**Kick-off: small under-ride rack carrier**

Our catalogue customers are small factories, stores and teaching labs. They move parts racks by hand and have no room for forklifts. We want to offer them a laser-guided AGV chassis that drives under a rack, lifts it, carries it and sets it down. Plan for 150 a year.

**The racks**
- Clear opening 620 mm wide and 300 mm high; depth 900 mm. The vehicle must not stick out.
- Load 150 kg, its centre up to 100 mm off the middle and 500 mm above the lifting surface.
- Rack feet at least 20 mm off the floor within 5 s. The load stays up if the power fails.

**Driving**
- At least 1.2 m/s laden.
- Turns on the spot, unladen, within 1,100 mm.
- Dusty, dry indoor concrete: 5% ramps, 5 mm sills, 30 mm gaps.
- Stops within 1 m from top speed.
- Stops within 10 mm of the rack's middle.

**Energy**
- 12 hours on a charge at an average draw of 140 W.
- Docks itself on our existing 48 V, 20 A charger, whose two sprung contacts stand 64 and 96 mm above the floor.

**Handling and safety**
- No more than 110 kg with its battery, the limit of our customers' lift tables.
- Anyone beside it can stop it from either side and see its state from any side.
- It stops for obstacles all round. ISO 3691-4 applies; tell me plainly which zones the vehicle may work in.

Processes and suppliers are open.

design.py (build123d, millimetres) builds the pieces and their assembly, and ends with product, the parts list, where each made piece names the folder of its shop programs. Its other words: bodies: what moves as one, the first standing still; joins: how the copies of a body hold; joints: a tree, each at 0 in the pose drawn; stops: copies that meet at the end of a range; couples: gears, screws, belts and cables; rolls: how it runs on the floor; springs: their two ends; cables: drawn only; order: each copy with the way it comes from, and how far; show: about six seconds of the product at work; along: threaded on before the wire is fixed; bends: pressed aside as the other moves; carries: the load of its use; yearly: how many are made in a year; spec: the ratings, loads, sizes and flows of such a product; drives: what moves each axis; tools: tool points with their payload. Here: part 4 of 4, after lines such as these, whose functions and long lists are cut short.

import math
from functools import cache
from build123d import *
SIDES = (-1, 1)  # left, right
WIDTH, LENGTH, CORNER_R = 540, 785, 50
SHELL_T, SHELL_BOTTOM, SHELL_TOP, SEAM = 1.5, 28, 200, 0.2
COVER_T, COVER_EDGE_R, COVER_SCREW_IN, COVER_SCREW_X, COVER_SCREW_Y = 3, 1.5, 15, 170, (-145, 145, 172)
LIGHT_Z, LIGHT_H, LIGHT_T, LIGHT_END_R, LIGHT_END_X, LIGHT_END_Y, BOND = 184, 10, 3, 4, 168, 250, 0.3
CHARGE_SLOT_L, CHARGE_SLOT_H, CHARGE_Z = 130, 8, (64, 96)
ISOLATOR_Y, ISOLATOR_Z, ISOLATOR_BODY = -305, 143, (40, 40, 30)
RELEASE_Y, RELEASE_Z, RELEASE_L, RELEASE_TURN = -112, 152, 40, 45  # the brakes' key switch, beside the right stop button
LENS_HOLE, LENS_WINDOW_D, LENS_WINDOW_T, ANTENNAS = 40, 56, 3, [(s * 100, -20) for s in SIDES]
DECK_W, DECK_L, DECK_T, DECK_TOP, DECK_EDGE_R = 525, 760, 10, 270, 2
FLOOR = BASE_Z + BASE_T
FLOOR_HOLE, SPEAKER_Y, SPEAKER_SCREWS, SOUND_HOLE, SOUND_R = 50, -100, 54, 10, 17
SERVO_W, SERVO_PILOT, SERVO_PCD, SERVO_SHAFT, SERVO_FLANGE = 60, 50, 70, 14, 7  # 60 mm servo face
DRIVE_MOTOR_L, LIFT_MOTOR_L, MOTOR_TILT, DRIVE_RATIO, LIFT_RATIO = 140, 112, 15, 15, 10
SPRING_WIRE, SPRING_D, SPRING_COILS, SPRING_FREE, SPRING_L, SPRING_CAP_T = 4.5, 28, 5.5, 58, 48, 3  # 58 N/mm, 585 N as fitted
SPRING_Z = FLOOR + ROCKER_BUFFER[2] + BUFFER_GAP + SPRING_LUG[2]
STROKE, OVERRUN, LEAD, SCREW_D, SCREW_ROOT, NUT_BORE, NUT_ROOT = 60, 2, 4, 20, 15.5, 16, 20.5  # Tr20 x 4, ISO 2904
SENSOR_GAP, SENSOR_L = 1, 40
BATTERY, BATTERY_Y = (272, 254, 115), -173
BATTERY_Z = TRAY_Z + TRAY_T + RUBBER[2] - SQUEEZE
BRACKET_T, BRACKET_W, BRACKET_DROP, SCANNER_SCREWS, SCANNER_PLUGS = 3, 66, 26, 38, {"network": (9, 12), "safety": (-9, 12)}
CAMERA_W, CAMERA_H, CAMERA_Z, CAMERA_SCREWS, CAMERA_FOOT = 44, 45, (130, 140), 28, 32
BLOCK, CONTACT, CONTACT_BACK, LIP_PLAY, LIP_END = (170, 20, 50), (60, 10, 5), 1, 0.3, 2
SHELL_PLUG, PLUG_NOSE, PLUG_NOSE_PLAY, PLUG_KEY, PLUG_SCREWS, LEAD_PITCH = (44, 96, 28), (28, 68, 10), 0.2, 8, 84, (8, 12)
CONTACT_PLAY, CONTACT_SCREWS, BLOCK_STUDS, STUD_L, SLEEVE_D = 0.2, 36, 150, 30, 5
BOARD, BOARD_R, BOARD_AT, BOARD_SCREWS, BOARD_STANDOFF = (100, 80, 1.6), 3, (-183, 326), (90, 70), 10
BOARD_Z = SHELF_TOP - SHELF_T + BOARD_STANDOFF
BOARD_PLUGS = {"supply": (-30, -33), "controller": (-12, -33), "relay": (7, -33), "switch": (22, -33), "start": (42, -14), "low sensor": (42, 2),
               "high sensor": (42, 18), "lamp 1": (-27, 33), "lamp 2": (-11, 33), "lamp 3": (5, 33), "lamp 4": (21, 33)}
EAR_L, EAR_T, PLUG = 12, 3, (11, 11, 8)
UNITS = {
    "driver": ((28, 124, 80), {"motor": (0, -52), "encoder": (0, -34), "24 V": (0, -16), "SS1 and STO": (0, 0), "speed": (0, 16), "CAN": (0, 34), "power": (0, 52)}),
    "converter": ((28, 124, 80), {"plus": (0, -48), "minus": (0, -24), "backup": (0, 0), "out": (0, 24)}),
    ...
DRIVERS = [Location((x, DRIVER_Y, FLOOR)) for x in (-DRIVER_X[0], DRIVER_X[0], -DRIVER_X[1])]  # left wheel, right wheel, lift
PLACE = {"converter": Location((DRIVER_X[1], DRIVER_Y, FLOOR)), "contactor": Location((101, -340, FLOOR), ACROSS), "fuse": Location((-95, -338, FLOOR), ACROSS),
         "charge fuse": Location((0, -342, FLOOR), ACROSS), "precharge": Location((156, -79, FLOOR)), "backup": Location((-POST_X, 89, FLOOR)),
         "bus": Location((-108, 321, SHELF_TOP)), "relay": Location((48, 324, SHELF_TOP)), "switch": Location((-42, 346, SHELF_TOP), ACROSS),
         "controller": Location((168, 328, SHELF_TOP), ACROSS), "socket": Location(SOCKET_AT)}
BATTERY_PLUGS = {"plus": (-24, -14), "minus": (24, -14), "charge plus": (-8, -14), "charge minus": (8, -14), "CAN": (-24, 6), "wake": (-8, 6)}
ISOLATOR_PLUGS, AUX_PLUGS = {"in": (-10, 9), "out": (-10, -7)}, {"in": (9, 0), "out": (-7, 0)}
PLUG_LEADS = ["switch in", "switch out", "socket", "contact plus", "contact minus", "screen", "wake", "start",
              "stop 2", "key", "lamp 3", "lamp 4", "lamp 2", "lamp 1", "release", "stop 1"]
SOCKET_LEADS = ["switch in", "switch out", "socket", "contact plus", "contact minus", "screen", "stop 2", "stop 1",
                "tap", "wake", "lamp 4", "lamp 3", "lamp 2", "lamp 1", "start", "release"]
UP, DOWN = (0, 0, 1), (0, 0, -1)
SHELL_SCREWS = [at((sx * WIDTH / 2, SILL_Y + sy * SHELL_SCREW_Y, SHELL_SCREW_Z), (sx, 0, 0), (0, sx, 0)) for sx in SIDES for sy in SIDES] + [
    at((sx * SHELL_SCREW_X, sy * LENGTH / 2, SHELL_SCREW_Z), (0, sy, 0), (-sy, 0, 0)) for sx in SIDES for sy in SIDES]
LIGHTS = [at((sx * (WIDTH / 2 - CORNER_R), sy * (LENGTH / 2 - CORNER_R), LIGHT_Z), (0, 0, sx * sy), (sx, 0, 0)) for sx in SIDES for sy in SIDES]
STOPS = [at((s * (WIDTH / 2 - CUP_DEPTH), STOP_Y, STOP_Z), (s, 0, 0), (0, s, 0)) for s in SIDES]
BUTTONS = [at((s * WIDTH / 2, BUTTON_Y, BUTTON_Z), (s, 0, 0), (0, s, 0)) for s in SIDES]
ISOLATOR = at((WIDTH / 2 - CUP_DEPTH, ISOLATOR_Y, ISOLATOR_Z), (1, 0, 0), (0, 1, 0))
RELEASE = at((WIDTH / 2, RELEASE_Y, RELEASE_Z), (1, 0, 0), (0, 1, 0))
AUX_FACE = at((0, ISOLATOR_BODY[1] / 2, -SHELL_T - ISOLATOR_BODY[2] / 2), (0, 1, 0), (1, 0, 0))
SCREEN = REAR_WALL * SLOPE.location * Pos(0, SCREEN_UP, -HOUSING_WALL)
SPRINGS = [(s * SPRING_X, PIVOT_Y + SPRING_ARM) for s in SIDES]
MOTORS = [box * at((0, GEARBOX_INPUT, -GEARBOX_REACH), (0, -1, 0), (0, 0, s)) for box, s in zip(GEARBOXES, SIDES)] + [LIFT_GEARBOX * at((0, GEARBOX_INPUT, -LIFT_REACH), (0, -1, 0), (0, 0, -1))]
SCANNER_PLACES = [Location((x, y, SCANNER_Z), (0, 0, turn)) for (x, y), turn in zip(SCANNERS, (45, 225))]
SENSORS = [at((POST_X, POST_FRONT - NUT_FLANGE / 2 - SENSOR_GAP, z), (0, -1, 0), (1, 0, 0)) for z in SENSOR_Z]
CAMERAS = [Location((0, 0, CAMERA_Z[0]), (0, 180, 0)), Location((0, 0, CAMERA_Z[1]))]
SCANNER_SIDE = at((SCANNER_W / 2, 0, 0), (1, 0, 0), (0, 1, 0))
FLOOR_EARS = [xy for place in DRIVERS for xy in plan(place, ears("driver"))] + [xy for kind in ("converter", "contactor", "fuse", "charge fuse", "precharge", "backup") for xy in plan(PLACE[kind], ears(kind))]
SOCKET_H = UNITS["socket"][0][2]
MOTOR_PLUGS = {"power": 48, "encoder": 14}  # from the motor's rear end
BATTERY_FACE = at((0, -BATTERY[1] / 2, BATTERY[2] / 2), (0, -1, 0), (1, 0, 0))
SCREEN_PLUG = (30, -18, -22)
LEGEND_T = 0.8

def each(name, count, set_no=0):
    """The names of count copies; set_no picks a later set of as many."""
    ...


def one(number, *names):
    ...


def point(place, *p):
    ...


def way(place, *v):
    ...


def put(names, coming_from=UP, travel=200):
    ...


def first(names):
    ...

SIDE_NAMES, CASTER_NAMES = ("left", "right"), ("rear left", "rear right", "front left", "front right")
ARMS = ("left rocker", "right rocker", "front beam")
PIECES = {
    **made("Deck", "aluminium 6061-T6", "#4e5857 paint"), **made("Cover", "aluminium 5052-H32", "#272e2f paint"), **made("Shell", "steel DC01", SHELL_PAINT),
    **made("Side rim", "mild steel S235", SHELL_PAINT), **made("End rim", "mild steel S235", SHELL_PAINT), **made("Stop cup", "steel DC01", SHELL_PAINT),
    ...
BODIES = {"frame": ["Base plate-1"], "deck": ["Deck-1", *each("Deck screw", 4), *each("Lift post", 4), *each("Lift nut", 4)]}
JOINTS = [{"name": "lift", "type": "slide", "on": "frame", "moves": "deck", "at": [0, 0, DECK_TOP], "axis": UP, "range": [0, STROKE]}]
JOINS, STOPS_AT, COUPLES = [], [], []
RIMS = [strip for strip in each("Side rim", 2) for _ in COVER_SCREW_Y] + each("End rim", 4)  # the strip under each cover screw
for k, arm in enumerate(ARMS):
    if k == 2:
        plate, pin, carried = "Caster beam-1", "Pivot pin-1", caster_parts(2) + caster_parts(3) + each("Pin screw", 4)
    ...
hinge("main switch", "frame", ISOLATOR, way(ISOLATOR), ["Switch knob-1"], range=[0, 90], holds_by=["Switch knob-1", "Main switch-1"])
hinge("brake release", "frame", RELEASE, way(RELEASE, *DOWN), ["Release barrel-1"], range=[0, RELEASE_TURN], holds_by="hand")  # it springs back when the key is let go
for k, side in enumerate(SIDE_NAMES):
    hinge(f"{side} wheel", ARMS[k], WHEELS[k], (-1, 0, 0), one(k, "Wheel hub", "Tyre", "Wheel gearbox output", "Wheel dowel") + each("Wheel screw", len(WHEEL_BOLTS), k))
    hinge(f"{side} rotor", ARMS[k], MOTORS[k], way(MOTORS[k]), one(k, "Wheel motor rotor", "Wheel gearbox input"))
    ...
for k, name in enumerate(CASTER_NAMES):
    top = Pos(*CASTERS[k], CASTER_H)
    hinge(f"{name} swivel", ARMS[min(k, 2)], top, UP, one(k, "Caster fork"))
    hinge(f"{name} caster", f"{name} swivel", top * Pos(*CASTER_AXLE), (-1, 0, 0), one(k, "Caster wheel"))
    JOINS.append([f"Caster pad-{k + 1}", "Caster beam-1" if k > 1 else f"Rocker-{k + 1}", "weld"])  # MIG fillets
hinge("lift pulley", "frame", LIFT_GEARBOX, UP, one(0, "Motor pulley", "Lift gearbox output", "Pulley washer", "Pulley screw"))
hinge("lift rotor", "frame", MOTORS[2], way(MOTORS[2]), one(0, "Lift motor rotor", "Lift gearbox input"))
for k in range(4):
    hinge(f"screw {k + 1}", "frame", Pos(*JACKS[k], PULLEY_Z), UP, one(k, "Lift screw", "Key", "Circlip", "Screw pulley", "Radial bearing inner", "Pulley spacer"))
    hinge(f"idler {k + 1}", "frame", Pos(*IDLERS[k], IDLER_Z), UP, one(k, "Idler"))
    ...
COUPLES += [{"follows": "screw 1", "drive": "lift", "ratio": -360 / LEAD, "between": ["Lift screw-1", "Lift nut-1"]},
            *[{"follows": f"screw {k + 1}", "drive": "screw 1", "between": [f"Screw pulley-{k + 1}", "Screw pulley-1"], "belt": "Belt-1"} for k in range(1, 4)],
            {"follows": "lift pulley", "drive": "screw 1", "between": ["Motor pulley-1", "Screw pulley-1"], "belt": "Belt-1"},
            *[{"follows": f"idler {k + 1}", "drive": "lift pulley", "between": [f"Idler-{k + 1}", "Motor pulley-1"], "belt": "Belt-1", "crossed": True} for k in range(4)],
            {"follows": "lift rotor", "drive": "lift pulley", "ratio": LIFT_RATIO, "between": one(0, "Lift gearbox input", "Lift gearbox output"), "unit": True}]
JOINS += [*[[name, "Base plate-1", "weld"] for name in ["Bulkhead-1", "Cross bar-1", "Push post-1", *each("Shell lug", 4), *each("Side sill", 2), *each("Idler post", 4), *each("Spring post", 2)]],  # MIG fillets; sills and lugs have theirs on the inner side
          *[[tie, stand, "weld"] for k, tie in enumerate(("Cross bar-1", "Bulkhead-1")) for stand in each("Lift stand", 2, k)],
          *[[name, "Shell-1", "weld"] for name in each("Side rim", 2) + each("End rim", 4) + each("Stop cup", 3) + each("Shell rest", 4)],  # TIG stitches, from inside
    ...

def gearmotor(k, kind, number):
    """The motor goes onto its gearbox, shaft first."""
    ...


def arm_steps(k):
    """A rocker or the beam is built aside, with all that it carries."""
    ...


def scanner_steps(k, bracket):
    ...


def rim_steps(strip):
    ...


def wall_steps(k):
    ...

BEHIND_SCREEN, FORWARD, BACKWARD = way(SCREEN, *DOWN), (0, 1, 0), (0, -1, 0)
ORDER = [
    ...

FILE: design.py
    {"group": "lift gearbox", "steps": [first("Lift motor plate-1"), put(one(0, "Lift gearbox", "Lift gearbox input", "Lift gearbox output"), UP, 60), put(each("Lift gearbox screw", 4), DOWN, 50),
                                        put("Motor pulley-1", DOWN, 40), put("Pulley washer-1", DOWN, 20), put("Pulley screw-1", DOWN, 30)]},
    put("@lift gearbox"), put(each("Tension washer", 4)), put(each("Tension screw", 4)),
    {"group": "tensioner", "steps": [first("Push screw-1"), put("Push nut-1", (-1, 0, 0), 30)]}, put("@tensioner", (1, 0, 0), 30),
    *[step for k in range(3) for step in arm_steps(k)],
    put(each("Traction spring", 2)), put(each("Spring cap", 2)), put(each("Spring screw", 2)),  # a screw has 12 mm of thread in its post before it meets the free spring
    put(each("Servo driver", 3) + one(0, "Converter", "Contactor", "Main fuse", "Charge fuse", "Precharge unit", "Backup supply")), put(each("Ear screw", len(FLOOR_EARS))),
    put(["Left wheel guard-1", "Wheel guard-1"]), put(each("Guard screw", 4)), put(each("Cable trough", 2)), put(each("Trough screw", 8)),
    put(each("Edge trim", 4)), *gearmotor(2, "Lift", 0),
    put("Speaker-1"), put(each("Speaker screw", 4)),
    {"group": "cameras", "steps": [first("Camera bracket-1"), put(each("Code camera", 2), BACKWARD, 50), put(each("Camera screw", 4), FORWARD, 40)]},
    put("@cameras"), put(each("Foot screw", 2)),
    {"group": "charging", "steps": [first("Charge block-1"), put(each("Charge contact", 2), BACKWARD, 30), put(each("Contact sleeve", 4), FORWARD, 30),
                                    put(each("Contact terminal", 2) + each("Contact washer", 2), FORWARD, 20), put(each("Contact screw", 4), FORWARD, 40)]},
    {"group": "shelf", "steps": [first("Electronics shelf-1"), put(each("Shelf nut", 8) + each("Board standoff", 4), DOWN, 30), put(one(0, "Bus block", "Safety relay", "Network switch", "Controller", "IO board")),
                                 put(each("Unit screw", 8) + each("Board screw", 4))]},
    {"put": ["@shelf"], "path": [[0, 0, 6], [0, 200, 0]]}, put(each("Shelf screw", 4)),
    {"group": "tray", "steps": [first("Battery tray-1"), put(each("Tray nut", 4), DOWN, 20), put(each("Battery pad", 2), UP, 30)]},
    put("@tray"), put(each("Tray screw", 4)), put("Battery-1"), put(each("Battery strap", 2)), put(each("Strap screw", 4)),
    *scanner_steps(0, "Front scanner bracket-1"), *scanner_steps(1, "Rear scanner bracket-1"),
    {"group": "socket bracket", "steps": [first("Socket bracket-1"), put(each("Shelf nut", 2, 4), DOWN, 20)]},
    put("@socket bracket"), put(each("Bracket screw", 2, 2), BACKWARD, 150), put("Shell socket-1"), put(each("Unit screw", 2, 4)),
    {"group": "shell", "steps": [
        first("Shell-1"), *[step for strip in dict.fromkeys(RIMS) for step in rim_steps(strip)],
        *[put(f"Stop cup-{k + 1}", way(place, *DOWN), 50) for k, place in enumerate(STOPS + [ISOLATOR])],
        *[put(each("Shell rest", 2, k), way(STOPS[k], *DOWN), 30) for k in range(2)], put(each("Block stud", 2), FORWARD, 30),
        put("@charging", FORWARD, 50), put(each("Block washer", 2), FORWARD, 30), put(each("Block nut", 2), FORWARD, 30),
        {"group": "screen", "steps": [first("Screen housing-1"), put(each("Screen insert", 4), BEHIND_SCREEN, 20), put(["Touchscreen-1", "Touch glass-1"], BEHIND_SCREEN, 50),
                                      put(each("Screen screw", 4), BEHIND_SCREEN, 40)]},
        put("@screen", FORWARD, 100),
        *[step for k, place in enumerate(LIGHTS) for step in (put(f"Light diffuser-{k + 1}", way(place, 1, 1, 0), 30), put(f"LED strip-{k + 1}", way(place, -1, -1, 0), 60))],
        *wall_steps(0), *wall_steps(1), put(["Release switch-1", "Release barrel-1"], way(RELEASE), 50), put("Panel nut-5", way(RELEASE, *DOWN), 50),
        put(["Main switch-1", "Switch knob-1"], way(ISOLATOR, *DOWN), 50), put("Panel nut-6", way(ISOLATOR), 40)]},
    put("@shell", UP, 260), put(each("Shell shim", len(SHELL_SCREWS)), DOWN, 22),
    *[put(f"Shell screw-{k + 1}", way(place), 30) for k, place in enumerate(SHELL_SCREWS)],
    put("Shell plug-1", UP, 40), put(each("Plug screw", 2), UP, 60),  # chassis and shell are each wired before they meet
    {"put": each("Trough tie", 4) + each("Motor tie", 2), "in_place": "tied"},
    {"group": "cover", "steps": [first("Cover-1"), put(each("Antenna", 2), UP, 30), put(each("Antenna nut", 2), DOWN, 30), put("Lens window-1", UP, 20),
                                 put(each("Scanner seat", 2), DOWN, 20), put(each("Scanner gasket", 2), DOWN, 20)]},
    put("@cover", UP, 100), put(each("Cover screw", len(RIMS)), UP, 80), put("Deck-1", UP, 50), put(each("Deck screw", 4), UP, 50),
]


# ---------------------------------------------------------------- harness

BEND, LOOP_R = 3.3, 40  # a bend's radius in cable diameters; the free bend between a rocker and the frame
CAMERA_PLUG = (CAMERA_W / 2 + PLUG[2], 0, CAMERA_H / 2)
STOP_LEADS = {"channels": (0, 5), "release in": (-4, -3), "release out": (4, -3)}
RED, DARK, ORANGE, GREEN, GREY, YELLOW = (f"{colour} rubber" for colour in ("#b3261e", "black", "#e07b1a", "#2e8b57", "#8a8f94", "#d9c22a"))


def port(place, p=(0, 0, 0), toward=UP):
    """Where a lead leaves its plug, and which way."""
    return Vector(point(place, *p)), Vector(way(place, *toward))


def plug(kind, name, driver=None):
    size, plugs = UNITS[kind]
    return port(PLACE[kind] if driver is None else DRIVERS[driver], (*plugs[name], size[2] + PLUG[2]))


def board_plug(name):
    return port(Pos(*BOARD_AT, BOARD_Z), (*BOARD_PLUGS[name], BOARD[2] + 7))


def battery_plug(name):
    return port(Pos(0, BATTERY_Y, BATTERY_Z) * BATTERY_FACE, (*BATTERY_PLUGS[name], PLUG[2]))


def motor_plug(k, name, toward):
    """toward: the side of the plug, in the motor's axes."""
    length = LIFT_MOTOR_L if k == 2 else DRIVE_MOTOR_L
    return port(MOTORS[k], (10 * toward[0], SERVO_W / 2 + 6 + 6 * toward[1], MOTOR_PLUGS[name] - length + 10 * toward[2]), toward)


def contact_lug(k, side):
    return port(Pos(side * (CONTACT_SCREWS / 2 + 2.75), BLOCK[1] + 3 - LENGTH / 2, CHARGE_Z[k]), toward=(side, 0, 0))


def scanner_plug(k, name):
    return port(SCANNER_PLACES[k] * SCANNER_SIDE, (*SCANNER_PLUGS[name], PLUG[2]))


def isolator_plug(name):
    return back_of(ISOLATOR * Pos(*ISOLATOR_PLUGS[name]), SHELL_T + ISOLATOR_BODY[2] + PLUG[2])


def aux_plug(name):
    return port(ISOLATOR * AUX_FACE, (*AUX_PLUGS[name], PLUG[2]))


def connector_lead(names, name, x, z):
    row, column = divmod(names.index(name), len(names) // 2)
    return port(PLACE["socket"], (x, (column + 0.5 - len(names) / 4) * LEAD_PITCH[0], z + (row - 0.5) * LEAD_PITCH[1]), (math.copysign(1, x), 0, 0))


def shell_plug(name):
    return connector_lead(PLUG_LEADS, name, -SHELL_PLUG[0] / 2, SOCKET_H + SHELL_PLUG[2] / 2)


def shell_socket(name):
    return connector_lead(SOCKET_LEADS, name, UNITS["socket"][0][0] / 2, SOCKET_H / 2)


def stop_lead(k, name):
    return back_of(STOPS[k] * Pos(*STOP_LEADS[name]), 32 - LEGEND_T)


def key_lead(side):
    return back_of(RELEASE * Pos(0, 4 * side), RELEASE_L)


def lamp_lead(k):
    return port(LIGHTS[k], (CORNER_R - LIGHT_T - 2.5, LIGHT_END_Y + CORNER_R - LENGTH / 2 + 8, 0), (-1, 0, 0))


def back_of(place, length):
    return port(place, (0, 0, -length), DOWN)


def cable(d, finish, start, end, *turns, loop=None):
    """A lead from one plug round the corners of its run to another. loop: the body that carries its start, and the corner at which it hangs free."""
    (a, out), (b, back) = start, end
    run = [a, *map(Vector, turns), b]
    run[1], run[-2] = a + out * (run[1] - a).dot(out), b + back * (run[-2] - b).dot(back)
    body, free = loop or ("frame", None)
    through = [(body, a, out)]
    for k, (before, corner, after) in enumerate(zip(run, run[1:], run[2:])):
        u, v, r = (corner - before).normalized(), (after - corner).normalized(), LOOP_R if k == free else BEND * d
        half = math.radians(u.get_angle(v)) / 2
        through.append((body, corner - u * r * math.tan(half), u))
        if k == free:
            body = "frame"
        elif half > math.pi / 8:
            through.append((body, corner + (v - u).normalized() * r * (1 / math.cos(half) - 1), (u + v).normalized()))
        through.append((body, corner + v * r * math.tan(half), v))
    kept = through[:1] + [q for p, q in zip(through, through[1:]) if min((q[1] - p[1]).length, (q[1] - b).length) > 1] + [(body, b, -back)]
    return {"d": d, "finish": finish, "through": [[name, [round(c, 2) for c in p], [round(c, 4) for c in v]] for name, p, v in kept]}


CABLES = [
    # The shell's own loom: it lies along the walls on adhesive clips, ends in the one plug, and lifts off with the shell
    cable(5, RED, isolator_plug("in"), shell_plug("switch in"), (198, -315, 152), (198, -386, 152), (198, -386, 116), (-228, -386, 116), (-228, -386, 176), (-228, -350, 176),
          (-264, -350, 176), (-264, -300, 176), (-264, -300, 134), (-264, -337, 134), (-264, -337, 169)),

    cable(5, RED, isolator_plug("out"), shell_plug("switch out"), (192, -315, 136), (192, -364, 136), (192, -364, 192), (76, -364, 192), (76, -328, 192), (-76, -328, 192),
          (-76, -364, 192), (-254, -364, 192), (-254, -364, 134), (-254, -329, 134), (-254, -329, 169)),
    cable(5, DARK, back_of(BUTTONS[1], 30), shell_plug("socket"), (222, -248, 144), (222, -248, 108), (262, -248, 108), (262, -368, 108), (-74, -368, 108), (-74, -368, 188),
          (-248, -368, 188), (-248, -368, 134), (-248, -321, 134), (-248, -321, 169)),
    cable(4, RED, contact_lug(1, -1), shell_plug("contact plus"), (-34, -370, 96), (-34, -342, 96), (-34, -342, 124), (-80, -342, 124), (-80, -386, 124), (-222, -386, 124),
          (-222, -386, 170), (-222, -358, 170), (-262, -358, 170), (-262, -313, 169)),
    cable(4, DARK, contact_lug(0, 1), shell_plug("contact minus"), (34, -370, 64), (34, -342, 64), (34, -342, 148), (-64, -342, 148), (-64, -342, 178), (-178, -342, 178),
          (-178, -382, 178), (-242, -382, 178), (-242, -382, 142), (-242, -305, 142), (-242, -305, 169)),
    cable(4, GREY, back_of(SCREEN * Pos(SCREEN_PLUG), PLUG[2]), shell_plug("screen"), (30, -339, 125), (2, -339, 125), (2, -384, 124), (-84, -384, 124), (-84, -384, 166),
          (-154, -384, 166), (-154, -352, 166), (-182, -352, 166), (-182, -380, 166), (-182, -380, 136), (-242, -380, 136), (-242, -297, 136), (-242, -297, 169)),
    cable(4, YELLOW, stop_lead(0, "channels"), shell_plug("stop 1"), (-208, -172, 152), (-208, -172, 182), (-258, -172, 182), (-258, -281, 181)),
    cable(4, YELLOW, stop_lead(1, "channels"), shell_plug("stop 2"), (208, -172, 152), (208, -172, 182), (246, -172, 182), (246, -318, 182), (-74, -318, 182), (-74, -364, 182),
          (-242, -364, 182), (-242, -337, 181)),
    cable(3, YELLOW, shell_plug("release"), stop_lead(0, "release in"), (-262, -289, 181), (-262, -289, 124), (-262, -206, 124), (-262, -206, 144), (-212, -206, 144),
          (-212, -168, 144)),
    cable(3, YELLOW, stop_lead(0, "release out"), stop_lead(1, "release in"), (-212, -176, 144), (-212, -176, 164), (-244, -176, 164), (-244, -196, 164), (-244, -196, 108),
          (-264, -196, 108), (-264, -360, 108), (-240, -360, 108), (-240, -386, 108), (220, -386, 108), (220, -386, 82), (240, -386, 82), (240, -364, 82), (260, -364, 82),
          (260, -364, 102), (260, -206, 102), (260, -206, 144), (212, -206, 144), (212, -176, 144)),
    cable(3, YELLOW, stop_lead(1, "release out"), aux_plug("in"), (212, -168, 144), (212, -168, 192), (264, -168, 192), (264, -296, 192), (238, -296, 192)),
    cable(3, YELLOW, aux_plug("out"), key_lead(-1), (238, -312, 196), (238, -112, 196), (238, -112, 168), (218, -112, 168), (218, -112, 148)),
    cable(3, YELLOW, key_lead(1), shell_plug("key"), (220, -112, 156), (220, -132, 156), (264, -132, 156), (264, -132, 92), (264, -360, 92), (244, -360, 92), (244, -384, 92),
          (224, -384, 92), (224, -384, 112), (-232, -384, 112), (-232, -384, 161), (-232, -360, 161), (-258, -360, 161), (-258, -360, 181), (-258, -329, 181)),
    cable(3, GREY, back_of(BUTTONS[0] * Pos(-4, 0), 30), shell_plug("start"), (-230, -244, 144), (-230, -244, 164), (-262, -244, 164), (-262, -280, 164), (-262, -280, 144),
          (-238, -280, 144), (-238, -281, 169)),
    cable(3, GREY, back_of(BUTTONS[0] * Pos(4, 0), 30), shell_plug("wake"), (-230, -252, 144), (-230, -252, 164), (-258, -252, 164), (-258, -288, 164), (-258, -288, 144),
          (-238, -288, 144), (-238, -289, 169)),
    cable(2, GREY, lamp_lead(0), shell_plug("lamp 2"), (-256, -258, 184), (-256, -286, 184), (-256, -286, 166), (-256, -305, 166), (-256, -305, 181)),
    cable(2, GREY, lamp_lead(1), shell_plug("lamp 1"), (-250, 258, 184), (-250, 242, 184), (-266, 242, 184), (-266, -248, 184), (-266, -248, 162), (-266, -296, 162),
          (-250, -296, 162), (-250, -297, 181)),
    cable(2, GREY, lamp_lead(2), shell_plug("lamp 3"), (250, -258, 184), (250, -274, 184), (250, -274, 112), (250, -372, 112), (232, -372, 112), (232, -388, 112), (-232, -388, 112),
          (-232, -372, 112), (-256, -372, 112), (-256, -321, 112), (-256, -321, 181)),
    cable(2, GREY, lamp_lead(3), shell_plug("lamp 4"), (256, 258, 184), (256, 364, 184), (256, 364, 166), (232, 364, 166), (232, 388, 166), (-232, 388, 166), (-232, 366, 166),
          (-262, 366, 166), (-262, 350, 166), (-262, 350, 181), (-262, -313, 181)),
    # 48 V, through the right trough
    cable(5, RED, battery_plug("plus"), plug("fuse", "in"), (-24, -328, 124), (-78, -328, 124)),
    cable(5, RED, plug("fuse", "out"), shell_socket("switch in"), (-78, -348, 98), (-124, -348, 98), (-124, -384, 98), (-124, -384, 62), (-124, -337, 62), (-124, -337, 141)),
    cable(5, RED, shell_socket("switch out"), plug("contactor", "in"), (-136, -329, 141), (-136, -329, 104), (-136, -364, 104), (-90, -364, 104), (-90, -306, 104), (-90, -306, 68),
          (112, -306, 68), (112, -306, 130), (112, -354, 130)),
    cable(5, RED, plug("contactor", "out"), plug("bus", "plus"), (112, -326, 130), (152, -326, 130), (152, -252, 130), (202, -252, 130), (202, -152, 130), (202, -152, 166),
          (152, -152, 166), (152, 172, 166), (208, 172, 166), (208, 172, 126), (208, 260, 126), (-98, 260, 126), (-98, 260, 172), (-98, 304, 172)),
    cable(5, DARK, battery_plug("minus"), plug("bus", "minus"), (24, -326, 124), (24, -326, 82), (80, -326, 82), (80, -326, 158), (152, -326, 158), (152, -240, 158),
          (222, -240, 158), (222, -240, 122), (222, -152, 122), (222, -152, 176), (184, -152, 176), (184, 170, 176), (132, 170, 176), (132, 254, 176), (132, 254, 126),
          (-118, 254, 126), (-118, 254, 172), (-118, 304, 172)),
    cable(4, RED, shell_socket("tap"), plug("fuse", "tap in"), (-96, -337, 153), (-96, -304, 153), (-96, -304, 80), (-96, -348, 80)),
    cable(3, RED, plug("fuse", "precharge"), plug("precharge", "in"), (-112, -328, 136), (66, -328, 136), (66, -304, 136), (212, -304, 136), (212, -99, 136), (156, -99, 136)),
    cable(3, RED, plug("precharge", "out"), plug("contactor", "precharge"), (156, -79, 130), (156, -99, 130), (210, -99, 130), (210, -332, 130), (142, -332, 130), (142, -352, 130),
          (90, -352, 130), (90, -326, 130)),
    cable(3, RED, plug("fuse", "converter"), plug("converter", "plus"), (-96, -328, 72), (-96, -300, 72), (124, -300, 72), (124, -320, 72), (124, -320, 116), (146, -320, 116),
          (146, -296, 116), (146, -296, 136), (202, -296, 136), (202, -166, 136), (202, -166, 166), (202, -146, 166), (178, -146, 166), (178, 132, 166), (178, 132, 186),
          (244, 132, 186)),
    cable(3, DARK, plug("bus", "converter"), plug("converter", "minus"), (-98, 321, 190), (66, 321, 190), (66, 272, 190), (66, 272, 128), (220, 272, 128), (220, 156, 128),
          (244, 156, 128)),
    cable(5, DARK, plug("bus", "left"), plug("driver", "power", 0), (-118, 338, 178), (-256, 338, 178), (-256, 232, 178), (-214, 232, 178)),
    cable(5, DARK, plug("bus", "right"), plug("driver", "power", 1), (-98, 338, 174), (4, 338, 174), (4, 276, 174), (100, 276, 174), (100, 276, 136), (214, 276, 136),
          (214, 232, 136)),
    cable(5, DARK, plug("bus", "lift"), plug("driver", "power", 2), (-118, 321, 176), (-118, 366, 176), (-118, 366, 136), (-244, 366, 136), (-244, 232, 136)),
    # Charging
    cable(4, RED, shell_socket("contact plus"), plug("charge fuse", "contact plus"), (-142, -313, 141), (-142, -312, 110), (-72, -312, 110), (-72, -312, 76), (-72, -352, 76),
          (-16, -352, 76)),
    cable(4, DARK, shell_socket("contact minus"), plug("charge fuse", "contact minus"), (-102, -305, 141), (-102, -305, 82), (-102, -352, 82), (16, -352, 82)),
    cable(5, DARK, shell_socket("socket"), plug("charge fuse", "socket"), (-118, -321, 141), (-118, -378, 141), (-118, -378, 92), (-118, -342, 92), (0, -342, 92)),
    cable(4, RED, plug("charge fuse", "plus"), battery_plug("charge plus"), (-16, -332, 96), (20, -332, 96), (20, -332, 124), (-8, -332, 124)),
    cable(4, DARK, plug("charge fuse", "minus"), battery_plug("charge minus"), (16, -332, 86), (16, -362, 86), (-22, -362, 86), (-22, -324, 86), (8, -324, 86), (8, -324, 124)),
    # Motors and encoders
    *[cable(6, ORANGE, motor_plug(k, "power", UP), plug("driver", "motor", k), (s * 108, 66, 130), (s * 172, 66, 139), (s * 172, 128, 139), (s * 214, 128, 139), loop=(ARMS[k], 1))
      for k, s in enumerate(SIDES)],
    *[cable(4, GREEN, motor_plug(k, "encoder", (-s, 0, 0)), plug("driver", "encoder", k), (s * 84, 173, 159), (s * 84, 102, 140), (s * 84, 54, 130), (s * 186, 54, 144), (s * 186, 146, 146),
            (s * 214, 146, 146), loop=(ARMS[k], 3))
      for k, s in enumerate(SIDES)],
    cable(5, ORANGE, motor_plug(2, "power", UP), plug("driver", "motor", 2), (-66, 164, 162), (-66, 164, 126), (-66, 128, 126), (-66, 128, 186), (-244, 128, 186)),
    cable(4, GREEN, motor_plug(2, "encoder", (0, 1, 0)), plug("driver", "encoder", 2), (-94, 301, 162), (-94, 332, 162), (-244, 332, 162), (-244, 146, 162)),
    # 24 V
    cable(4, DARK, plug("converter", "out"), board_plug("supply"), (244, 204, 146), (244, 258, 146), (244, 258, 118), (-144, 258, 118), (-144, 258, 152), (-144, 293, 152),
          (-213, 293, 152)),
    cable(4, GREY, board_plug("controller"), plug("controller", "supply"), (-195, 293, 152), (-194, 358, 152), (-194, 358, 186), (118, 358, 186)),
    cable(3, GREY, board_plug("relay"), plug("relay", "supply"), (-176, 293, 150), (-176, 378, 150), (18, 378, 150), (18, 378, 186), (18, 358, 186)),
    cable(3, GREY, board_plug("switch"), plug("switch", "supply"), (-161, 293, 150), (-160, 356, 150), (-160, 356, 182), (-64, 356, 182)),
    cable(3, DARK, plug("converter", "backup"), plug("backup", "supply"), (244, 180, 134), (224, 180, 134), (224, 180, 114), (224, 258, 114), (-204, 258, 114), (-204, 114, 114),
          (-160, 114, 114)),
    cable(3, GREY, plug("backup", "driver 1"), plug("driver", "24 V", 0), (-180, 114, 98), (-180, 164, 98), (-180, 164, 128), (-214, 164, 128)),
    cable(3, GREY, plug("backup", "driver 2"), plug("driver", "24 V", 1), (-180, 74, 130), (-180, 28, 130), (194, 28, 130), (194, 164, 130), (214, 164, 130)),
    cable(3, GREY, plug("backup", "driver 3"), plug("driver", "24 V", 2), (-180, 94, 132), (-180, 164, 132), (-244, 164, 132)),
    # CAN, screen, speaker, radio and network
    cable(3, GREY, plug("controller", "CAN 1"), plug("driver", "CAN", 0), (118, 318, 180), (-50, 318, 180), (-50, 318, 128), (-50, 268, 128), (-234, 268, 128), (-234, 214, 128),
          (-214, 214, 128)),
    cable(3, GREY, plug("controller", "CAN 2"), plug("driver", "CAN", 1), (218, 298, 178), (238, 298, 178), (238, 214, 178), (214, 214, 178)),
    cable(3, GREY, plug("controller", "CAN 3"), plug("driver", "CAN", 2), (118, 298, 182), (118, 342, 182), (-244, 342, 182), (-244, 342, 158), (-244, 214, 158)),
    cable(3, GREY, plug("controller", "battery"), battery_plug("CAN"), (178, 298, 194), (178, 340, 194), (-66, 340, 194), (-66, 150, 194), (-166, 150, 194), (-166, 150, 168),
          (-166, -146, 168), (-204, -146, 168), (-204, -238, 168), (-152, -238, 168), (-152, -322, 168), (-24, -322, 168), (-24, -322, 144)),
    cable(4, GREY, plug("controller", "screen"), shell_socket("screen"), (198, 298, 196), (-50, 298, 196), (-50, 134, 196), (-152, 134, 196), (-152, 134, 162), (-152, -146, 162),
          (-152, -146, 190), (-202, -146, 190), (-202, -248, 190), (-202, -248, 142), (-148, -248, 142), (-148, -297, 141)),
    cable(3, GREY, plug("controller", "speaker"), port(Pos(0, SPEAKER_Y, FLOOR), (0, 18, 21), FORWARD), (138, 298, 178), (138, 250, 178), (138, 250, 84), (36, 250, 84),
          (36, -20, 84), (36, -20, 52), (36, -72, 52), (0, -72, 51)),
    cable(2, DARK, back_of(Pos(*ANTENNAS[0], SHELL_TOP + COVER_T), 12), plug("controller", "radio 1"), (-100, -20, 126), (-126, -20, 126), (-126, -20, 190), (-152, -20, 190),
          (-152, -20, 168), (-152, 124, 168), (-152, 124, 184), (-64, 124, 184), (-64, 328, 184), (148, 328, 184)),
    cable(2, DARK, back_of(Pos(*ANTENNAS[1], SHELL_TOP + COVER_T), 12), plug("controller", "radio 2"), (100, -20, 126), (126, -20, 126), (126, -20, 190), (154, -20, 190),
          (154, -20, 170), (154, 174, 170), (204, 174, 170), (204, 328, 170), (204, 328, 186), (188, 328, 186)),
    cable(4, GREEN, plug("controller", "uplink"), plug("switch", "uplink"), (118, 338, 182), (152, 338, 182), (152, 376, 182), (122, 376, 182), (122, 348, 182), (2, 348, 182),
          (2, 348, 140), (2, 320, 140), (2, 320, 168), (-48, 320, 168), (-48, 356, 168), (-20, 356, 168)),
    # Stop circuit
    cable(4, YELLOW, shell_socket("stop 1"), plug("relay", "stop 1"), (-156, -281, 141), (-156, -281, 196), (-156, -248, 196), (-202, -248, 196), (-202, -152, 196),
          (-158, -152, 196), (-158, -152, 168), (-158, 140, 168), (-158, 140, 196), (-56, 140, 196), (-56, 312, 196), (18, 312, 196)),
    cable(4, YELLOW, shell_socket("stop 2"), plug("relay", "stop 2"), (-156, -289, 141), (-156, -250, 141), (-156, -250, 192), (-208, -250, 192), (-208, -178, 192),
          (-208, -178, 136), (-208, -150, 136), (-208, -150, 164), (-162, -150, 164), (-162, 146, 164), (-162, 146, 196), (-62, 146, 196), (-62, 336, 196), (38, 336, 196)),
    cable(4, YELLOW, scanner_plug(0, "safety"), plug("relay", "scanner 1"), (-165, 316, 177), (-128, 316, 177), (-128, 316, 150), (-128, 364, 150), (-128, 364, 190), (18, 364, 190),
          (18, 336, 190)),
    cable(4, YELLOW, scanner_plug(1, "safety"), plug("relay", "scanner 2"), (145, -300, 177), (145, -300, 134), (208, -300, 134), (208, -134, 134), (208, -134, 190),
          (162, -134, 190), (162, -134, 162), (162, 154, 162), (162, 154, 190), (78, 154, 190), (78, 336, 190)),
    cable(3, YELLOW, plug("controller", "watchdog"), plug("relay", "watchdog"), (138, 358, 188), (138, 380, 188), (58, 380, 188), (58, 358, 188)),
    cable(3, YELLOW, plug("controller", "field"), plug("relay", "field"), (158, 358, 186), (158, 338, 186), (78, 338, 186), (78, 358, 186)),
    cable(3, YELLOW, plug("relay", "coil"), plug("contactor", "coil"), (58, 336, 190), (84, 336, 190), (84, 164, 190), (150, 164, 190), (150, 164, 170), (150, -154, 170),
          (216, -154, 170), (216, -154, 136), (216, -308, 136), (90, -308, 136), (90, -354, 136)),
    cable(3, YELLOW, plug("relay", "precharge"), plug("precharge", "coil"), (58, 312, 186), (78, 312, 186), (78, 152, 186), (158, 152, 186), (158, 152, 164), (158, -38, 164),
          (158, -38, 184), (134, -38, 184), (134, -38, 152), (156, -38, 152), (156, -59, 152)),
    cable(3, YELLOW, plug("relay", "drive 1"), plug("driver", "SS1 and STO", 0), (38, 290, 188), (38, 318, 188), (-62, 318, 188), (-62, 254, 188), (-214, 254, 188),
          (-214, 180, 188)),
    cable(3, YELLOW, plug("relay", "drive 2"), plug("driver", "SS1 and STO", 1), (58, 290, 194), (214, 290, 194), (214, 180, 194)),
    cable(3, YELLOW, plug("relay", "drive 3"), plug("driver", "SS1 and STO", 2), (18, 290, 186), (18, 264, 186), (18, 264, 128), (-208, 264, 128), (-208, 210, 128),
          (-244, 210, 128), (-244, 180, 128)),
    cable(3, YELLOW, plug("driver", "speed", 0), plug("relay", "speed 1"), (-214, 196, 166), (-240, 196, 166), (-240, 332, 166), (-56, 332, 166), (-56, 332, 186), (38, 332, 186),
          (38, 312, 186)),
    cable(3, YELLOW, plug("driver", "speed", 1), plug("relay", "speed 2"), (214, 196, 186), (214, 312, 186), (78, 312, 186)),
    cable(3, YELLOW, shell_socket("release"), plug("backup", "button"), (-164, -281, 153), (-164, -242, 153), (-164, -242, 174), (-202, -242, 174), (-202, -150, 174),
          (-168, -150, 174), (-168, 94, 174), (-168, 94, 194), (-200, 94, 194), (-200, 94, 152), (-160, 94, 152)),
    cable(3, YELLOW, plug("backup", "relay"), plug("relay", "release"), (-160, 74, 132), (-160, 32, 132), (22, 32, 132), (22, 142, 132), (2, 142, 132), (2, 360, 132), (2, 360, 186),
          (2, 380, 186), (38, 380, 186), (38, 358, 186)),
    # Start button, lamps and lift sensors
    cable(3, GREY, shell_socket("start"), board_plug("start"), (-160, -289, 153), (-160, -242, 153), (-160, -242, 178), (-202, -242, 178), (-202, -150, 178), (-172, -150, 178),
          (-172, 174, 178), (-240, 174, 178), (-240, 174, 158), (-240, 312, 158), (-141, 312, 158)),
    cable(3, GREY, shell_socket("wake"), battery_plug("wake"), (-118, -329, 153), (-106, -328, 144), (-8, -328, 144)),
    cable(2, GREY, shell_socket("lamp 1"), board_plug("lamp 1"), (-144, -297, 153), (-144, -248, 153), (-144, -248, 126), (-206, -248, 126), (-206, -146, 126), (-206, -146, 174),
          (-188, -146, 174), (-188, 170, 174), (-240, 170, 174), (-240, 170, 154), (-240, 359, 154), (-210, 359, 154)),
    cable(2, GREY, shell_socket("lamp 2"), board_plug("lamp 2"), (-144, -305, 153), (-144, -305, 184), (-144, -236, 184), (-204, -236, 184), (-204, -144, 184), (-184, -144, 184),
          (-184, -144, 168), (-184, 174, 168), (-138, 174, 168), (-138, 320, 168), (-138, 320, 146), (-194, 320, 146), (-194, 359, 146)),
    cable(2, GREY, shell_socket("lamp 3"), board_plug("lamp 3"), (-148, -313, 153), (-148, -313, 172), (-148, -246, 172), (-204, -246, 172), (-204, -148, 172), (-186, -148, 172),
          (-186, 174, 172), (-138, 174, 172), (-138, 360, 172), (-138, 360, 146), (-178, 359, 146)),
    cable(2, GREY, shell_socket("lamp 4"), board_plug("lamp 4"), (-152, -321, 153), (-152, -321, 186), (-152, -234, 186), (-202, -234, 186), (-202, -146, 186), (-180, -146, 186),
          (-180, -146, 170), (-180, 172, 170), (-136, 172, 170), (-136, 324, 170), (-136, 324, 146), (-162, 324, 146), (-162, 359, 146)),
    cable(3, GREY, port(SENSORS[0], (0, 0, SENSOR_L)), board_plug("low sensor"), (170, 144, 76), (170, 144, 122), (206, 144, 122), (206, 256, 122), (-140, 256, 122),
          (-140, 256, 156), (-141, 328, 156)),
    cable(3, GREY, port(SENSORS[1], (0, 0, SENSOR_L)), board_plug("high sensor"), (170, 140, 136), (208, 140, 136), (208, 140, 164), (208, 384, 164), (-141, 384, 164),
          (-141, 344, 164)),
    # Scanners and cameras
    cable(4, GREEN, scanner_plug(0, "network"), plug("switch", "scanner 1"), (-175, 332, 177), (-130, 332, 177), (-130, 304, 178), (-64, 304, 178), (-64, 336, 178)),
    cable(4, GREEN, scanner_plug(1, "network"), plug("switch", "scanner 2"), (157, -314, 177), (157, -314, 126), (188, -314, 126), (188, -252, 126), (216, -252, 126),
          (216, -148, 126), (216, -148, 170), (182, -148, 170), (182, 168, 170), (210, 168, 170), (210, 382, 170), (-20, 382, 170), (-20, 336, 170)),
    cable(4, GREEN, port(CAMERAS[0], CAMERA_PLUG, (1, 0, 0)), plug("switch", "camera 1"), (-64, 0, 108), (-64, 218, 108), (-4, 218, 108), (-4, 218, 138), (-4, 336, 138),
          (-4, 336, 168), (-42, 336, 168)),
    cable(4, GREEN, port(CAMERAS[1], CAMERA_PLUG, (1, 0, 0)), plug("switch", "camera 2"), (44, 0, 162), (44, 106, 162), (-72, 106, 162), (-72, 248, 162), (-72, 248, 196),
          (-72, 384, 196), (-72, 384, 168), (-42, 384, 168), (-42, 356, 168)),
]

product = {
    "name": "Laser-guided under-ride lifting AGV, 150 kg",
    "yearly": 150,
    "pieces": PIECES,
    "bodies": BODIES,
    "joins": JOINS,
    "joints": JOINTS,
    "stops": STOPS_AT,
    "couples": COUPLES,
    "springs": [{"copy": f"Traction spring-{k + 1}", "from": [ARMS[k], [*xy, SPRING_Z]], "to": ["frame", [*xy, SPRING_Z + SPRING_L]]} for k, xy in enumerate(SPRINGS)],
    "bends": [*[one(k, "Rocker buffer", "Spring lug") for k in range(2)], *[[name, "Caster beam-1"] for name in each("Beam buffer", 2)]],
    "drives": [*[{"joint": f"{side} wheel", "by": one(k, "Wheel motor", "Wheel motor rotor"), "rated": 17, "peak": 44, "speed": 1070, "brake": True} for k, side in enumerate(SIDE_NAMES)],
               {"joint": "lift", "by": ["Lift motor-1", "Lift motor rotor-1"], "rated": 2900, "peak": 4500, "speed": 20, "brake": True}],
    "tools": [{"on": "Deck-1", "at": [0, 0, DECK_TOP], "payload_kg": 150}],
    "rolls": {"along": [0, 1, 0], "wheels": [[f"{side} wheel", f"Tyre-{k + 1}"] for k, side in enumerate(SIDE_NAMES)] + [[f"{name} caster", f"Caster wheel-{k + 1}"] for k, name in enumerate(CASTER_NAMES)]},
    "carries": [{"on": ["Deck-1"], "newtons": 1472}],
    # Rails
    #   48 V, 30 A: battery, main fuse, main switch (out and back through the shell's connector), contactor, bus block (6 mm2 cores), then a 2.5 mm2 pair to each
    #   servo driver (12 A rated, 36 A peak). The drives take 24 A at their rating; fuse and connector bear the 60 A of a start for the second that it lasts.
    #   48 V, 5 A: a tap behind the main switch, in the shell's socket, by the second fuse to the converter, which returns by the bus block, and to the precharge unit.
    #   Precharge: 22 ohm across the contactor fill the drivers' 3 mF with 2.4 A at most; the contactor closes 0.5 s later.
    #   24 V, 3 A: converter to the IO board and its fuse, then to controller (0.8 A), network switch (0.7 A), safety relay with both coils (0.4 A) and lamps (0.3 A).
    #   24 V, 1 A: converter to the backup supply, and on to each driver's logic and brake output. Its store gives current only while the release chain is closed.
    #   5 V, 0.1 A: the IO board's regulator, for its processor and RS-485 link.
    #   58 V, 20 A: two rear contacts, or the socket, by the shell's connector and the charge fuse to the battery's switched charge port; diodes keep contacts and socket dead.
    # Drives
    #   Left and right wheel motor (10 A rated, 30 A peak) and lift motor (5 A, 15 A): servo drivers 1, 2 and 3; the orange cable has the phases and the brake's pair
    #   from the driver's brake output, the green one the encoder. The controller commands the drivers and reads the battery by CAN (grey).
    #   Laden, the tyres bear 1140 N; a 5 mm sill asks a friction of 0.43 of them, a 30 mm gap 0.35, and a stop on the brakes (2.1 m/s2) 0.49.
    #   Rated load: 150 kg with its centre within 100 mm of the middle and 0.5 m above the deck. The controller keeps starts and curves to 0.5 m/s2 and reversing to 0.3 m/s.
    #   The safety relay reckons all three from both wheels' sine-cosine tracks, and stops the drives if one is passed.
    # Stop circuit (yellow)
    #   Safety relay inputs: both stop buttons, two channels each; both scanners' field and fault outputs; both wheels' sine-cosine tracks, fed through the drivers;
    #   the controller's watchdog and its field request; the release switch's NC contact, by the backup supply.
    #   Every stop is of category 1: the relay drops each driver's SS1 input, and the motors brake (1.5 m/s2 forward, 0.65 m from full speed; 0.5 m/s2 in reverse) while it
    #   watches the ramp. At standstill, or at once if the ramp is missed, it drops STO and the brakes close. They brake a moving vehicle only then or when the power fails,
    #   and each driver tests its brake against the motor at every start-up.
    #   All stops but the scanners' and the gate's then drop contactor and precharge unit too, whose mirror contacts
    #   return in their coil cables.
    #   Down a ramp the controller holds 1.2 m/s and sets the drivers to brake at 1.03 m/s2, which the relay accepts only from that speed or less.
    #   The controller asks for the short fields, to dock or to drive under a rack; the relay selects them only while both wheels run under 0.3 m/s, and stops above that.
    #   Scanners of this size are not rated to protect people: the vehicle is for zones that are closed to them (ISO 3691-4).
    #   The gate of such a zone sends fail-safe messages by Wi-Fi while it is shut. The controller hands them on unread, in the watchdog's cable; if none comes for 0.5 s,
    #   the relay stops the drives.
    #   Brake release: a chain from the backup supply through the third NC contact of each stop button, the main switch's auxiliary contact and the key switch's NO contact.
    #   The wheel brakes open only with the main switch off, both stop buttons out and the key held turned; letting go, or either stop button, closes them.
    #   The start button's first contact wakes the battery; its second resets the safety relay, through the IO board.
    # Sensors and signals
    #   Lift sensors, start button, four LED strips: IO board (grey), which reports to the controller by RS-485 in its supply cable.
    #   Scanners' range data and code cameras: network switch (green, data and 24 V).
    #   Touchscreen, speaker (grey) and antennas (coaxial, with loops that let the cover be raised): controller. There is no fan.
    # A cable of several cores is drawn as one; the plugs on its ends, and the ties and clips that hold the runs outside the troughs, are left out
    "cables": CABLES,
    "order": ORDER,
    "show": [{"light": True, "seconds": 0.3}, {"move": {"roll": 400}, "seconds": 1.2}, {"move": {"lift": STROKE}, "seconds": 1.8},
             {"move": {"roll": 0}, "seconds": 1.2}, {"move": {"lift": 0}, "seconds": 1.8}],
    "spec": {"size": [WIDTH, LENGTH, DECK_TOP], "grams": 94000, "volts": 48, "watts": 140, "run_hours": 12},
}
